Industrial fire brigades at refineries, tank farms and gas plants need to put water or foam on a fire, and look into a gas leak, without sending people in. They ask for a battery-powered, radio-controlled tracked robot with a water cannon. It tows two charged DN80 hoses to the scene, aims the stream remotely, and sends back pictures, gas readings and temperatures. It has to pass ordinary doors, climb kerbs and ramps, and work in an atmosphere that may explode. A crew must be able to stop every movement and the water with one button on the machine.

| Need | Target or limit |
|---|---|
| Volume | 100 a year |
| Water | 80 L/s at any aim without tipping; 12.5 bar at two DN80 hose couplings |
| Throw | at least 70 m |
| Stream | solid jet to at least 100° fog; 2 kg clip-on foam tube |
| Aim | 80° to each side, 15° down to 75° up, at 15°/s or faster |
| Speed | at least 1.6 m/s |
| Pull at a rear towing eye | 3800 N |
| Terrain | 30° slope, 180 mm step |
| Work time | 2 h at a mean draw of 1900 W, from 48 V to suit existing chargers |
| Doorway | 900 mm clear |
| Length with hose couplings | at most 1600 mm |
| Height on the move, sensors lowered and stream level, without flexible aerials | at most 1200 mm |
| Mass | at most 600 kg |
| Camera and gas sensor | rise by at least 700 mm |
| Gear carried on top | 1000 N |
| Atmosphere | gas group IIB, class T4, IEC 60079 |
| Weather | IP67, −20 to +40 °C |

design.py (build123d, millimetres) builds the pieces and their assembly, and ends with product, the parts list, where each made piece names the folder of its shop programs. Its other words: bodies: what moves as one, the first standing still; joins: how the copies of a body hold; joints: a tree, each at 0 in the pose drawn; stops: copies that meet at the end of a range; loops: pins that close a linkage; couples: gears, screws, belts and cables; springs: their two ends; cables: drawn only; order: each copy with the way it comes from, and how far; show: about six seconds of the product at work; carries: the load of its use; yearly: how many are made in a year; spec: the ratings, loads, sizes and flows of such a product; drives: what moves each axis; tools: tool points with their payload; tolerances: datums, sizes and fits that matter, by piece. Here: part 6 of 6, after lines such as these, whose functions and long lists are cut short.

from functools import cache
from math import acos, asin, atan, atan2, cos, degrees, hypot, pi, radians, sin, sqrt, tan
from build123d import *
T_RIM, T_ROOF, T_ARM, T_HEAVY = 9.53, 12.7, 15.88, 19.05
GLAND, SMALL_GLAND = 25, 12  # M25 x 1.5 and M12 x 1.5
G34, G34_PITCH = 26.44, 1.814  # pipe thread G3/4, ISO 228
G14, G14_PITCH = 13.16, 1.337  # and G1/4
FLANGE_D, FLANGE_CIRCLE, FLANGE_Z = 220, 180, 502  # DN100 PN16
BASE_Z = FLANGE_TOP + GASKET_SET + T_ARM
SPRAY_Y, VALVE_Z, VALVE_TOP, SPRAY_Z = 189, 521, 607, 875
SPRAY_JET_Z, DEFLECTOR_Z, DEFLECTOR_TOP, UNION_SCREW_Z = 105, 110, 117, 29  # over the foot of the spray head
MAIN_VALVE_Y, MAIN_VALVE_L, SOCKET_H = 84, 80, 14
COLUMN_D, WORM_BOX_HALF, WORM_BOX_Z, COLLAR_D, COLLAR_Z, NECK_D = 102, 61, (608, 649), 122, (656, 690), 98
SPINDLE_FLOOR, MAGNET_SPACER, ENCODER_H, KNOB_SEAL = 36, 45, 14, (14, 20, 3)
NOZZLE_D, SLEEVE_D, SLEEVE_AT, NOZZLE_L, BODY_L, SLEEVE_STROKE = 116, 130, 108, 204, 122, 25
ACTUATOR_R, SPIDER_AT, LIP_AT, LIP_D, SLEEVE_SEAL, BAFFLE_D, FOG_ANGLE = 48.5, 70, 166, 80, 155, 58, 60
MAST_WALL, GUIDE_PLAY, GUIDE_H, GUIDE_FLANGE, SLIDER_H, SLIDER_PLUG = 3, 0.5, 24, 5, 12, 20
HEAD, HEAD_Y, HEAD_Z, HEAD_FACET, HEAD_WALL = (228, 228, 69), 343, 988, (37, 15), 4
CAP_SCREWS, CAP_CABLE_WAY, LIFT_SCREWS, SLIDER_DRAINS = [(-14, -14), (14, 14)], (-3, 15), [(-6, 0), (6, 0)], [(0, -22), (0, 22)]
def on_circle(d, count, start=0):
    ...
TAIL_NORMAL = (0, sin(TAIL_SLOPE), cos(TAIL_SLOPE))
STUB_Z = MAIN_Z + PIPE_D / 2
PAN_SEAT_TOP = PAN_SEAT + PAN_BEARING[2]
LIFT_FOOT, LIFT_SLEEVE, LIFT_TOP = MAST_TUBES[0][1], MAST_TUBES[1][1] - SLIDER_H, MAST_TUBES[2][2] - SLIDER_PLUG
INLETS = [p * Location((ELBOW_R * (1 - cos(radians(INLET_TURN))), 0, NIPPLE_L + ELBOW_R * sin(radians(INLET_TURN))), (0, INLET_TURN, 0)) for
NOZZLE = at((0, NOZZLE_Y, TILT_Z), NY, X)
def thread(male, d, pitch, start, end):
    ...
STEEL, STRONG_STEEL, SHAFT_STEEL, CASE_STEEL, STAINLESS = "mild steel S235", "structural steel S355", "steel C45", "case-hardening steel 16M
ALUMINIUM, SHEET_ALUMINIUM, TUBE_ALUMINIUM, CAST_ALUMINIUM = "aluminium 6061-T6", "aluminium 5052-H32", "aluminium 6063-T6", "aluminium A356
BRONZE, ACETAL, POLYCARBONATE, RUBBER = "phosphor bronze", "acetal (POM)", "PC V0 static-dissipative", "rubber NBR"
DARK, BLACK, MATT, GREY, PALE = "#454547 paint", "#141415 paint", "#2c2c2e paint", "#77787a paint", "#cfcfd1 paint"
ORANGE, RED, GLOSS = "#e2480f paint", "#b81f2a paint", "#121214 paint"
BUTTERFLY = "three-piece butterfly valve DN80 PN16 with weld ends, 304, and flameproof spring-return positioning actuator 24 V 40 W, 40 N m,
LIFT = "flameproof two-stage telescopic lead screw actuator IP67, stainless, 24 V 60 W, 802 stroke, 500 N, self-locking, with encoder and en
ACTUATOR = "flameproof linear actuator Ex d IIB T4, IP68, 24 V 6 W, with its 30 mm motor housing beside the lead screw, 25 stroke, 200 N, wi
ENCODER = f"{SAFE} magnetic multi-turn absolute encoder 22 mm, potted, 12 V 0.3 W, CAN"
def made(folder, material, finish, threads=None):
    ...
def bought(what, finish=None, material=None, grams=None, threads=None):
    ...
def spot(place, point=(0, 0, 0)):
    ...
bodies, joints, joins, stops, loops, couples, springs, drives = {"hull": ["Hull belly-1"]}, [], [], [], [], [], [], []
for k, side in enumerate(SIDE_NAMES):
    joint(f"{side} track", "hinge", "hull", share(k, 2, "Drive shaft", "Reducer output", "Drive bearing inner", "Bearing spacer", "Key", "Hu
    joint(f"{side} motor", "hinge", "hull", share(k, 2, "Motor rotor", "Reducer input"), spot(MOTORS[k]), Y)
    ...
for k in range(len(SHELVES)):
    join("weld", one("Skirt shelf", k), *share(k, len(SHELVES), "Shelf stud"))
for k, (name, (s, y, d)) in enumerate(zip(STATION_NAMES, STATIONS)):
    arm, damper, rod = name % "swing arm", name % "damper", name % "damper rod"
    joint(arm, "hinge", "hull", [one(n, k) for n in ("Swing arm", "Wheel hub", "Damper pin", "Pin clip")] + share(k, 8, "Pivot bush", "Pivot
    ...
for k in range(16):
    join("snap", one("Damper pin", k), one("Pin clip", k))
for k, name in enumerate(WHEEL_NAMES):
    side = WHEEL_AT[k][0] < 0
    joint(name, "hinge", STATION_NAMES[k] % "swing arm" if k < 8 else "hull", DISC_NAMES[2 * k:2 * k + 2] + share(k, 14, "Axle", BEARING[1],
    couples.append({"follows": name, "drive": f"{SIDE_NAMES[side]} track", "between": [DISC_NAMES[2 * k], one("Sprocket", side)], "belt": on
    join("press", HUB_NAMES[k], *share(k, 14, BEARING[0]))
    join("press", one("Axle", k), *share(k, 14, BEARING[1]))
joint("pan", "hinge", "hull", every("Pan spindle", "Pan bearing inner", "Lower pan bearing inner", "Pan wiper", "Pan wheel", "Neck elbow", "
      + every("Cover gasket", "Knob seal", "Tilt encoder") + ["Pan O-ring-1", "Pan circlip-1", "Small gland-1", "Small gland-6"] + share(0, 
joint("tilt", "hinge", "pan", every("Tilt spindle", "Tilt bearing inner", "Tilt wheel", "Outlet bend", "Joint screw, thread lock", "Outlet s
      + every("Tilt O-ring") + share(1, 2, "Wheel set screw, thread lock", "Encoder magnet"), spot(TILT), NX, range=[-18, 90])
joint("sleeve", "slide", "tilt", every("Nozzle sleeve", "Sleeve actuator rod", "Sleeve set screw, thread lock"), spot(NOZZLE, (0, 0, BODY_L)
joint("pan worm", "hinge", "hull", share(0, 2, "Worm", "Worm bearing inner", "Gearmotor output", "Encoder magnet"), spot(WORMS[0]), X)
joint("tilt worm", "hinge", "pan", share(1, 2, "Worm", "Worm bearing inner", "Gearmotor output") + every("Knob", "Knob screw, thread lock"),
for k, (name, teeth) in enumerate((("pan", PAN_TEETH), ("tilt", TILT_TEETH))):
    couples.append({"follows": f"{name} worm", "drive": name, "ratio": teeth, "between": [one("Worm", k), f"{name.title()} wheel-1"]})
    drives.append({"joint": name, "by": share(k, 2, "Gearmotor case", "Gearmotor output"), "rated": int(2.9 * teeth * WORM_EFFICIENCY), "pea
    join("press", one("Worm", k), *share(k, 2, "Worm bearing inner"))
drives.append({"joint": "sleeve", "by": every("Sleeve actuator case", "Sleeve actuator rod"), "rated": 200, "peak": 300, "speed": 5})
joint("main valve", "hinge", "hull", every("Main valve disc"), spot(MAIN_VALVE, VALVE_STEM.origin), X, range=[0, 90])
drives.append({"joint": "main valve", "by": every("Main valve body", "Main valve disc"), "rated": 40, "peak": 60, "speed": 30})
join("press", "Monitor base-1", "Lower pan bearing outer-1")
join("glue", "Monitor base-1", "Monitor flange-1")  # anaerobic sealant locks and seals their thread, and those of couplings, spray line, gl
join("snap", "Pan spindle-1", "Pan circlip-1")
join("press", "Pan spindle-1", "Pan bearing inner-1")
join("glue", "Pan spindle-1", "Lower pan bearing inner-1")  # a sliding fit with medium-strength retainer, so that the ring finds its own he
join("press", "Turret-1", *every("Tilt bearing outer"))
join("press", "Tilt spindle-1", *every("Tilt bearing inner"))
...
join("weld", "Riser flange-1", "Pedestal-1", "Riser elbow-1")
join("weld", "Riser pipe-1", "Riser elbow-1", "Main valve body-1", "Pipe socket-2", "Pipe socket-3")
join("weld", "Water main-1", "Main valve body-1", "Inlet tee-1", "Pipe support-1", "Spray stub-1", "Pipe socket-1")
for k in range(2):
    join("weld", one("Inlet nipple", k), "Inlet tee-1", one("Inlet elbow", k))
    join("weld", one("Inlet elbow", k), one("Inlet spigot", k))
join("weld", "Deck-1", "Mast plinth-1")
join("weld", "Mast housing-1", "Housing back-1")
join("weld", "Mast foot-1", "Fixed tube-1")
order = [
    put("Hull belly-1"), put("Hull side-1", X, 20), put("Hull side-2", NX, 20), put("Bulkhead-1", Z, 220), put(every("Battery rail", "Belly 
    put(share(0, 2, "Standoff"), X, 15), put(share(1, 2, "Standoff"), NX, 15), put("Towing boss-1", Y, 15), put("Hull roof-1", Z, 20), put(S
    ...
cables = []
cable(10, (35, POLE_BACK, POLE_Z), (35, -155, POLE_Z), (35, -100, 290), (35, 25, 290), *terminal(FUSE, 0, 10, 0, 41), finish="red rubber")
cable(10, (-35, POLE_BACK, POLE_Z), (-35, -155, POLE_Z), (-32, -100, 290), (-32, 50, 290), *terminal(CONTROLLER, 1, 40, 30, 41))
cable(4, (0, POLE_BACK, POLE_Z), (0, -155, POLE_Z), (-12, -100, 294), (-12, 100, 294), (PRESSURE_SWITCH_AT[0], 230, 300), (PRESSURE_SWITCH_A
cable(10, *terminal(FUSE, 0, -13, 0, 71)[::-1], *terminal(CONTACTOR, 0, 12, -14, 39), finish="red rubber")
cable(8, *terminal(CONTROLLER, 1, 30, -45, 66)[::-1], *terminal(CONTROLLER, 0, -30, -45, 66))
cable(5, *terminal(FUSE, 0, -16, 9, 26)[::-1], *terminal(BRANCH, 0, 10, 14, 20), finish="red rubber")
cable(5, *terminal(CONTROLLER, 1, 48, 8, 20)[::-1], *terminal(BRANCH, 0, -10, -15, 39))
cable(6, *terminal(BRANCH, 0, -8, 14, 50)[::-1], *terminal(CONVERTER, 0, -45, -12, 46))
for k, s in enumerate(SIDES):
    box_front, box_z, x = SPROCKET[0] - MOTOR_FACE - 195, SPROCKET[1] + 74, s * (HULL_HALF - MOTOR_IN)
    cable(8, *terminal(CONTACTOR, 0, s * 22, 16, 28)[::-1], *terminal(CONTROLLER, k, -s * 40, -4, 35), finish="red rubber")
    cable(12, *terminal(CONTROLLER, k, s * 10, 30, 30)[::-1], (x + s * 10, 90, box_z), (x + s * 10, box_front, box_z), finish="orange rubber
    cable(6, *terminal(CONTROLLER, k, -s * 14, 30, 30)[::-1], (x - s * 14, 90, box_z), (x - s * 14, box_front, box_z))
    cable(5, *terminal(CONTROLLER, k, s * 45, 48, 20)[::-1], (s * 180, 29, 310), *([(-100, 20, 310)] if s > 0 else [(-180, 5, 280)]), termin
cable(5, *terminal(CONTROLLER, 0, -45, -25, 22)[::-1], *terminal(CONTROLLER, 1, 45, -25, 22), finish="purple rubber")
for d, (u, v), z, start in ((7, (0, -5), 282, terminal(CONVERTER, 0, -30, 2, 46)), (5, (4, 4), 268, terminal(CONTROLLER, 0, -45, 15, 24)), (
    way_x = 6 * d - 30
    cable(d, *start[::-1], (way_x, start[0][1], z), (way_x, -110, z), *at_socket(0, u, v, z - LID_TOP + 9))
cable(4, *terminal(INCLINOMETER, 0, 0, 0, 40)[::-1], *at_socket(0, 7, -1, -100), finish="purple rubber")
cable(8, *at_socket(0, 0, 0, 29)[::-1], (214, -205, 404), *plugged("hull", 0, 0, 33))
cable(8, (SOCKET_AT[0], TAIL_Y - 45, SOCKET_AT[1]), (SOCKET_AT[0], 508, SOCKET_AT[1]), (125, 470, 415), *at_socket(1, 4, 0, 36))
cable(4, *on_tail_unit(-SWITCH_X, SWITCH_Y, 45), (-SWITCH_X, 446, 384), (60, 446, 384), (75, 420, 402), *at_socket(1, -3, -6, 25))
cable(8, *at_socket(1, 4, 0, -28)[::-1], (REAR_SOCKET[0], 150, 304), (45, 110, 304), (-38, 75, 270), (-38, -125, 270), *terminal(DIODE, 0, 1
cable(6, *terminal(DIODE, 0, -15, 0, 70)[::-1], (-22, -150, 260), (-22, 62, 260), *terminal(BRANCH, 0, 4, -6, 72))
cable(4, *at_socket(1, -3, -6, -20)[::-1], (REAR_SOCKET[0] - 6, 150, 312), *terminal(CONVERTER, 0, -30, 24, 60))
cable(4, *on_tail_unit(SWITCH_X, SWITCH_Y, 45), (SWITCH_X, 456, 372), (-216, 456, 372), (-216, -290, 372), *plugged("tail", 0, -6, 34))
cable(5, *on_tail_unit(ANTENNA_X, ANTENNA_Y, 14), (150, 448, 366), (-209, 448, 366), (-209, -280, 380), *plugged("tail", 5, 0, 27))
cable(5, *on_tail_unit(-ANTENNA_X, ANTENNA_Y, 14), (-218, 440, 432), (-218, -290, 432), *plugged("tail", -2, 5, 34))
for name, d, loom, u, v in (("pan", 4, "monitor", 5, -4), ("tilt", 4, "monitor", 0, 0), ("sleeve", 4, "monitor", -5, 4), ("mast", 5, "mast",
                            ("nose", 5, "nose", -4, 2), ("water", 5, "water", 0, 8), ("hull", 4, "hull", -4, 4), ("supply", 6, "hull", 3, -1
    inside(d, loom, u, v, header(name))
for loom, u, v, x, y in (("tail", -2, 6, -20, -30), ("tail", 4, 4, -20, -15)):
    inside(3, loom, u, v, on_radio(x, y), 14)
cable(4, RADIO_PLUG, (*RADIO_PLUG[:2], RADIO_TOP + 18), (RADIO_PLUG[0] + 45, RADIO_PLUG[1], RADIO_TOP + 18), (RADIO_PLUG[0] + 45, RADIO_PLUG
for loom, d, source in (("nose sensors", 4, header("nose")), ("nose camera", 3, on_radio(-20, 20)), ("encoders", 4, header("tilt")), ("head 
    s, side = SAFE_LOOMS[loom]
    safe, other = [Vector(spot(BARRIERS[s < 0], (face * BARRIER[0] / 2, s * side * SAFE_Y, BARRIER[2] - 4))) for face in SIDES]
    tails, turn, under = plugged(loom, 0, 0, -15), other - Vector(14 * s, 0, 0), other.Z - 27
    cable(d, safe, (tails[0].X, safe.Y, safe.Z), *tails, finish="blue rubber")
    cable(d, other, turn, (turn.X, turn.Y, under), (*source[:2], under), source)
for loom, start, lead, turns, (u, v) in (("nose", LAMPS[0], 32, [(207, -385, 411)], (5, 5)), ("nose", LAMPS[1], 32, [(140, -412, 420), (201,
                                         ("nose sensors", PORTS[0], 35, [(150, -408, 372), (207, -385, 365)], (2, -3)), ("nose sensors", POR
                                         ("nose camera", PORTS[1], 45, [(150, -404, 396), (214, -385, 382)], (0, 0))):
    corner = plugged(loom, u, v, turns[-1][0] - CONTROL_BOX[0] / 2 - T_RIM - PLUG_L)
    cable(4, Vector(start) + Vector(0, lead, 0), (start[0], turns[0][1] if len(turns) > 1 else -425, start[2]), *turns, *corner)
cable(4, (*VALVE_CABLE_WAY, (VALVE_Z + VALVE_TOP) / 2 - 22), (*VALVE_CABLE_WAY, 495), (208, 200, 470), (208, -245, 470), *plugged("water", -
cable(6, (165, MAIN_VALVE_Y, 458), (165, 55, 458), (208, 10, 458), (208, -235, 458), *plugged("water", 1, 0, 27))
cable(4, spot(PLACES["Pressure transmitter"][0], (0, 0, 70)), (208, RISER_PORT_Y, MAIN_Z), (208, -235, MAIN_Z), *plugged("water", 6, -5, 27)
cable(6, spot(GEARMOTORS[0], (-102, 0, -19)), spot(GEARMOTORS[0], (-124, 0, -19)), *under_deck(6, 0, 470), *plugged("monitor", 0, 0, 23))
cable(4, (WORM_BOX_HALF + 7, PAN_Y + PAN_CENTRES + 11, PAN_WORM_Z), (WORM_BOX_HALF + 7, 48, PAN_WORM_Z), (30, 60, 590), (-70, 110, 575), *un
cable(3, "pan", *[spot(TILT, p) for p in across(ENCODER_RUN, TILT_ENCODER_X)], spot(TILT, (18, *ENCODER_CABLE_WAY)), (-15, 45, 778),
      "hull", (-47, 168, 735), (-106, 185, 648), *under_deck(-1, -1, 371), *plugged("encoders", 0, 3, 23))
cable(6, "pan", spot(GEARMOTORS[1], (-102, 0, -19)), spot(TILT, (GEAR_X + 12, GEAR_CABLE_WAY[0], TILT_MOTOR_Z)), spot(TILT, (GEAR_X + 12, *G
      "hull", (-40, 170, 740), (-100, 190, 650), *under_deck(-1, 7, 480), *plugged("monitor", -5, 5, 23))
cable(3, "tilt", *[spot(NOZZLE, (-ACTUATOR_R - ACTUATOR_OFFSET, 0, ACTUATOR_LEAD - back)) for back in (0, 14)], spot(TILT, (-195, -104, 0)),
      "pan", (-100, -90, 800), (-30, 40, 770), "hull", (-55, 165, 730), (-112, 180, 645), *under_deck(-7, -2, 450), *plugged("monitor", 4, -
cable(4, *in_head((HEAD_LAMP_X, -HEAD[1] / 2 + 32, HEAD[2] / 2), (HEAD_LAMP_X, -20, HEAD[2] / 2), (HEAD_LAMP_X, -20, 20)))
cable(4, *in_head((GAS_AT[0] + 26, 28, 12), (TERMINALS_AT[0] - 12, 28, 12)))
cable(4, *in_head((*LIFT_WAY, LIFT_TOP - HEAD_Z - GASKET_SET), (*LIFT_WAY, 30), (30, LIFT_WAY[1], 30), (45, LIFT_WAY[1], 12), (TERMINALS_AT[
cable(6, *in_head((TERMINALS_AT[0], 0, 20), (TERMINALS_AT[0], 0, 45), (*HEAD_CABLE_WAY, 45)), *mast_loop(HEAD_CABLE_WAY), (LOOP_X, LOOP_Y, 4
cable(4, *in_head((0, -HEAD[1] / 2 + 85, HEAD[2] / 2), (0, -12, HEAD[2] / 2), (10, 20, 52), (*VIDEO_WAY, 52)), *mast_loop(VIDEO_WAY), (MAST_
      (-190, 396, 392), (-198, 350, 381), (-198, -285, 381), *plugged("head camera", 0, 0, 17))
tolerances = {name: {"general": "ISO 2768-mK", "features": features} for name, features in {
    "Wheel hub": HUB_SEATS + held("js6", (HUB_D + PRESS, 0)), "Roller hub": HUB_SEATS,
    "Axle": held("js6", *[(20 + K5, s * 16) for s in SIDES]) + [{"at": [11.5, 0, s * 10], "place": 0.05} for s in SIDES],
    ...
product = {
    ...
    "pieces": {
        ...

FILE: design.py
        "Antenna": bought("whip antenna with loading coil on a swivel base, M16x1.5", "stainless steel", STAINLESS, 260, [thread(True, 16, 1.5, 0, Vector(TAIL_NORMAL) * -14)]),
        "Antenna nut": bought("lock nut M16x1.5", "nickel", "brass C360", 9, [thread(False, 16, 1.5, 0, 5)]),
        "Stop button": bought("flameproof latching emergency stop button, 22 mm", "red plastic", "PA6-GF30 V0", 70, [thread(True, 22, 1, 0, -14)]),
        "Key switch": bought("flameproof key switch, 22 mm", "black plastic", "PA6-GF30 V0", 60, [thread(True, 22, 1, 0, -14)]),
        "Charging socket": bought("flameproof charging socket 54.6 V 20 A with cap, 22 mm", "black plastic", "PA6-GF30 V0", 60, [thread(True, 22, 1, 0, -14)]),
        "Panel nut": bought("lock nut M22x1", "nickel", "brass C360", 10, [thread(False, 22, 1, 0, 5)]),
        "Pedestal": made("pedestal", STAINLESS, "stainless steel"),
        "Riser flange": made("riser_flange", STAINLESS, "stainless steel", [thread(False, 12, 1.75, (*p, T_ARM), (*p, 0)) for p in on_circle(FLANGE_CIRCLE, 8)]),
        "Riser elbow": bought("butt-weld elbow DN80 90 deg short radius, 304", "stainless steel", STAINLESS, 790),
        "Riser pipe": made("riser_pipe", STAINLESS, "stainless steel"),
        "Main valve body": bought(BUTTERFLY, "stainless steel", STAINLESS, 5200),
        "Main valve disc": bought(BUTTERFLY, "stainless steel", STAINLESS, 500),
        "Water main": made("water_main", STAINLESS, "stainless steel"),
        "Pipe socket": made("pipe_socket", STAINLESS, "stainless steel", [thread(False, G14, G14_PITCH, SOCKET_H, -3)]),
        "Drain valve": bought("automatic ball drip valve G1/4 PN16, open under 0.3 bar", "brass", "brass C360", 40, [thread(True, G14, G14_PITCH, 0, -11)]),
        "Pressure transmitter": bought("flameproof pressure transmitter 16 bar, G1/4, 24 V, CAN", "stainless steel", STAINLESS, 140, [thread(True, G14, G14_PITCH, 0, -11)]),
        "Pipe support": made("pipe_support", STAINLESS, "stainless steel"),
        "Inlet tee": bought("butt-weld tee DN80, 304", "stainless steel", STAINLESS, 1400),
        "Inlet nipple": made("inlet_nipple", STAINLESS, "stainless steel"),
        "Check valve": bought("dual-plate insert check valve DN80 PN16, 87 x 46, with springs and EPDM seals", "stainless steel", STAINLESS, 560),
        "Inlet elbow": bought("butt-weld elbow DN80 60 deg short radius with drain plug, 304", DARK, STAINLESS, 560),
        "Inlet spigot": made("inlet_spigot", STAINLESS, DARK, [thread(True, 90, 2, 20, 40)]),
        "Hose coupling": bought("fire hose quick coupling DN80 PN16, female M90x2", "#3a3a3c paint", ALUMINIUM, 1250, [thread(False, 90, 2, 16, 41)]),
        "Spray stub": made("spray_stub", STAINLESS, "stainless steel", [thread(True, G34, G34_PITCH, VALVE_Z - STUB_Z - 2, VALVE_Z - STUB_Z + 14)]),
        "Spray valve": bought("flameproof normally closed solenoid valve G3/4 24 V 10 W with strainer", "black paint", STAINLESS, 750,
                              [thread(False, G34, G34_PITCH, 0, 15), thread(False, G34, G34_PITCH, VALVE_TOP - VALVE_Z, VALVE_TOP - VALVE_Z - 15)]),
        "Spray tube": made("spray_tube", STAINLESS, BLACK, [thread(True, G34, G34_PITCH, 0, 15), thread(True, G34, G34_PITCH, SPRAY_Z - VALVE_TOP + 13, SPRAY_Z - VALVE_TOP + 28)]),
        "Spray head": made("spray_head", ALUMINIUM, BLACK, [thread(False, G34, G34_PITCH, 0, 16), thread(True, 16, 1, DEFLECTOR_TOP, DEFLECTOR_Z + 2)]),
        "Spray deflector": made("spray_deflector", ALUMINIUM, BLACK, [thread(False, 16, 1, DEFLECTOR_Z, DEFLECTOR_TOP)]),
        "Union screw, thread lock": bought("ISO7380 M4x6", finish="stainless steel"),
        "Flange gasket": made("flange_gasket", "rubber EPDM", "black rubber"),
        "Flange stud": bought("ROD M12x50", finish="stainless steel"),
        "Flange washer": bought("ISO7089 M12", finish="chrome"),
        "Cap nut": bought("DIN1587 M12", finish="chrome"),
        "Monitor flange": made("monitor_flange", STAINLESS, "stainless steel", [thread(False, 100, 2, 3.5, T_ARM)]),
        "Monitor base": made("monitor_base", STAINLESS, RED, [thread(True, 100, 2, BASE_Z - 15, BASE_Z - 4), thread(False, 110, 1.5, COLLAR_Z[1], PAN_SEAT_TOP + 2.5)]),
        "Lower pan bearing outer": bought("sealed stainless ball bearing S6815, 75x95x10", "steel", "stainless steel 420", 90),
        "Lower pan bearing inner": bought("sealed stainless ball bearing S6815, 75x95x10", "steel", "stainless steel 420", 60),
        "Pan bearing outer": bought("sealed stainless ball bearing S6915, 75x105x16", "steel", "stainless steel 420", 216),
        "Pan bearing inner": bought("sealed stainless ball bearing S6915, 75x105x16", "steel", "stainless steel 420", 144),
        "Pan lock ring": made("pan_lock_ring", STAINLESS, RED, [thread(True, 110, 1.5, PAN_SEAT_TOP, COLLAR_Z[1] + 2)]),
        "Pan spindle": made("pan_spindle", STAINLESS, RED),
        "Pan O-ring": bought("ORING 70x3", material="rubber EPDM"),
        "Pan wiper": bought("ORING 80x2.5", material=RUBBER),
        "Pan circlip": bought("circlip DIN 471 75x2.5, stainless", "stainless steel", "stainless steel 420", 25),
        "Tilt O-ring": bought("ORING 76x2.5", material="rubber EPDM"),
        "Pan wheel": made("pan_wheel", BRONZE, "bronze"),
        "Tilt wheel": made("tilt_wheel", BRONZE, "bronze"),
        "Wheel set screw, thread lock": bought("ISO4026 M8x10", finish="stainless steel"),
        "Worm": made("worm", "alloy steel 42CrMo4", "steel"),
        "Worm bearing outer": bought("BEARING 6201"),
        "Worm bearing inner": bought("BEARING 6201"),
        "Worm spacer": made("worm_spacer", STAINLESS, "stainless steel"),
        "Gearmotor case": bought("flameproof DC motor 24 V 50 W with bevel gear head, 165 rpm, 2.9 N m, and CAN encoder", RED, ALUMINIUM, 620),
        "Gearmotor output": bought("flameproof DC motor 24 V 50 W with bevel gear head, 165 rpm, 2.9 N m, and CAN encoder", "steel", CASE_STEEL, 40),
        "Gearmotor screw, thread lock": bought("ISO4762 M4x30", finish="stainless steel"),
        "Encoder pod": made("encoder_pod", ALUMINIUM, RED),
        "Pan encoder": bought(ENCODER, "black plastic", "PA6-GF30", 12),
        "Pod set screw, thread lock": bought("ISO4026 M5x8", finish="stainless steel"),
        "Encoder magnet": bought("diametric encoder magnet in a screw holder M4", "stainless steel", STAINLESS, 3, [thread(True, 4, 0.7, 0, -6)]),
        "Neck elbow": bought("butt-weld elbow DN80 76 deg short radius, schedule 40S, 304", RED, STAINLESS, 1150),
        "Turret": made("turret", STAINLESS, RED),
        "Tilt bearing outer": bought("sealed stainless ball bearing S6816, 80x100x10", "steel", "stainless steel 420", 93),
        "Tilt bearing inner": bought("sealed stainless ball bearing S6816, 80x100x10", "steel", "stainless steel 420", 62),
        "Tilt spindle": made("tilt_spindle", STAINLESS, RED),
        "Outlet bend": made("outlet_bend", STAINLESS, RED),
        "Joint screw, thread lock": bought("ISO10642 M5x16", finish="stainless steel"),
        "Gear plate": made("gear_plate", SHEET_ALUMINIUM, RED),
        "Gear plate screw, thread lock": bought("ISO4762 M5x16", finish="stainless steel"),
        "Worm block": made("worm_block", ALUMINIUM, "aluminium"),
        "Block screw, thread lock": bought("ISO10642 M5x12", finish="stainless steel"),
        "Cover gasket": made("cover_gasket", RUBBER, "black rubber"),
        "Tilt cover": made("tilt_cover", CAST_ALUMINIUM, RED),
        "Tilt encoder": bought(ENCODER, "black plastic", "PA6-GF30", 12),
        "Magnet spacer": bought("hexagon spacer M4x45, male and female", "brass", "brass C360", 15, [thread(True, 4, 0.7, 0, -6), thread(False, 4, 0.7, MAGNET_SPACER, MAGNET_SPACER - 7)]),
        "Cover screw, thread lock": bought("ISO4762 M4x16", finish="stainless steel"),
        "Knob seal": bought("lip seal G 14x20x3", "black rubber", RUBBER, 1),
        "Knob": bought("star knob 48 with stem and D bore 10", "black plastic", "bakelite", 17),
        "Knob screw, thread lock": bought("ISO4762 M4x25", finish="stainless steel"),
        "Outlet spigot": made("outlet_spigot", STAINLESS, RED, [thread(True, 80, 2, 3.3, 22)]),
        "Nozzle body": made("nozzle_body", ALUMINIUM, GLOSS, [thread(False, 80, 2, 4.5, 23)]),
        "Nozzle sleeve": made("nozzle_sleeve", ALUMINIUM, GLOSS),
        "Sleeve O-ring": bought("ORING 75x3", material="rubber EPDM"),
        "Spider": made("spider", STAINLESS, "stainless steel"),

        "Baffle": made("baffle", ALUMINIUM, "#4a4a4c paint", [thread(True, 10, 1.5, SPIDER_AT - 27, SPIDER_AT - 8)]),
        "Baffle nut": bought("ISO7040 M10", finish="stainless steel"),
        "Sleeve actuator case": bought(ACTUATOR, "black paint", ALUMINIUM, 240),
        "Sleeve actuator rod": bought(ACTUATOR, "stainless steel", STAINLESS, 25),
        "Actuator screw, thread lock": bought("ISO4762 M4x16", finish="stainless steel"),
        "Sleeve set screw, thread lock": bought("ISO4026 M4x16", finish="stainless steel"),
        "Mast foot": made("mast_foot", ALUMINIUM, MATT),
        "Fixed tube": made("fixed_tube", TUBE_ALUMINIUM, MATT),
        "Middle tube": made("middle_tube", TUBE_ALUMINIUM, "aluminium"),
        "Inner tube": made("inner_tube", TUBE_ALUMINIUM, "aluminium"),
        "Lower guide": made("lower_guide", ACETAL, "black plastic"),
        "Upper guide": made("upper_guide", ACETAL, "black plastic"),
        "Middle slider": made("middle_slider", ACETAL, "black plastic"),
        "Inner slider": made("inner_slider", ACETAL, "black plastic"),
        "Mast cap": made("mast_cap", ALUMINIUM, MATT),
        "Guide screw, thread lock": bought("ISO7380 M3x8", finish="stainless steel"),
        "Lift spindle": bought(LIFT, "stainless steel", STAINLESS, 640, [thread(False, 5, 0.8, (*p, LIFT_FOOT), (*p, LIFT_FOOT + 8)) for p in LIFT_SCREWS]),
        "Lift sleeve": bought(LIFT, "stainless steel", STAINLESS, 900, [thread(True, 24, 1.5, LIFT_SLEEVE, LIFT_SLEEVE + SLIDER_H + SLIDER_PLUG)]),
        "Lift motor": bought(LIFT, "aluminium", ALUMINIUM, 1100, [thread(False, 8, 1.25, LIFT_TOP, LIFT_TOP - 16)]),
        "Lift screw, thread lock": bought("ISO4762 M8x30", finish="stainless steel"),
        "Spindle screw, thread lock": bought("ISO10642 M5x16", finish="stainless steel"),
        "Mast plinth": made("mast_plinth", STEEL, ORANGE),
        "Mast housing": made("mast_housing", STAINLESS, MATT),
        "Housing back": made("housing_back", STAINLESS, MATT),
        "Housing screw, thread lock": bought("ISO7380 M5x8", finish="stainless steel"),
        "Head plate": made("head_plate", SHEET_ALUMINIUM, MATT),
        "Head gasket": made("head_gasket", RUBBER, "black rubber"),
        "Head plate screw, thread lock": bought("ISO7380 M6x16", finish="stainless steel"),
        "Head": made("head", CAST_ALUMINIUM, MATT),
        "Head screw, thread lock": bought("ISO4762 M5x16", finish="stainless steel"),
        "Lens hood": made("lens_hood", ALUMINIUM, MATT, [thread(True, 48, 1, -14, -3)]),
        "Camera window": bought("coated window 54 x 3", "#3a2342 plastic", "glass", 17),
        "Head camera": bought("intrinsically safe infrared zoom camera 1080p IP67, 6 W over its coax, M48x1 mount", "black paint", ALUMINIUM, 260, [thread(False, 48, 1, -HEAD_WALL, -16)]),
        "Head lamp": bought("flameproof LED lamp 24 V 5 W, M24x1.5", "white plastic", ALUMINIUM, 50, [thread(True, 24, 1.5, 0, -13)]),
        "Gas module": bought("flameproof eight-gas sensor module with temperature and humidity, IP67 behind sintered arrestors, 24 V 3 W", "grey paint", ALUMINIUM, 320),
        "Head terminals": bought("increased-safety twelve-way terminal block 10 A, Ex e", "grey plastic", "PA6 V0", 45),
        "Small grommet": bought("push-in grommet for a 10 hole", "black rubber", "rubber EPDM", 1),
        "Small gland": bought("flameproof cable gland M12x1.5 IP68 for one cable of 3 to 6", "nickel", "brass C360", 14, [thread(True, SMALL_GLAND, 1.5, 0, -8)]),
        "Head unit screw, thread lock": bought("ISO4762 M4x10", finish="stainless steel"),
    },
    "bodies": bodies, "joins": joins, "joints": joints, "stops": stops, "loops": loops, "couples": couples, "springs": springs, "drives": drives, "cables": cables, "order": order, "tolerances": tolerances,
    "tools": [{"on": "Baffle-1", "at": spot(NOZZLE, (0, 0, NOZZLE_L)), "payload_kg": 2}],  # a clip-on foam tube
    "carries": [{"on": ["Deck-1"], "newtons": 1000}],
    "show": [{"move": {"left track": 360, "right track": 360}, "seconds": 1.5}, {"move": {"mast": 401, "mast top": 401, "tilt": 45}, "seconds": 1.5}, {"move": {"pan": 60, "main valve": 90, "sleeve": SLEEVE_STROKE}, "seconds": 1},
             {"move": {"pan": -60, "tilt": 15, "main valve": 35}, "seconds": 1.5}, {"move": {"pan": 0, "tilt": 0, "main valve": 0, "sleeve": 0, "mast": 0, "mast top": 0}, "seconds": 1.5}],
    "spec": {"grams": 529000, "size": [None, 800, None], "volts": 48, "watts": 1900, "run_hours": 2, "ip": 67, "use": "vehicle, outdoor, wet",  # mean draw
             "flows": [{"of": "water", "bar": 12.5, "in": spot(INLETS[0], (0, 0, 100)), "out": spot(NOZZLE, (0, 35, LIP_AT + 12)), "open": {"main valve": 90}, "shut": {"main valve": 0}}],
             "loads": [{"on": "Nozzle body-1", "newtons": 3000, "way": [0, 1, 0], "at": spot(NOZZLE, (0, 0, SPIDER_AT))}, {"on": "Towing eye-1", "newtons": 3800, "way": [0, 1, 0]}]},
}
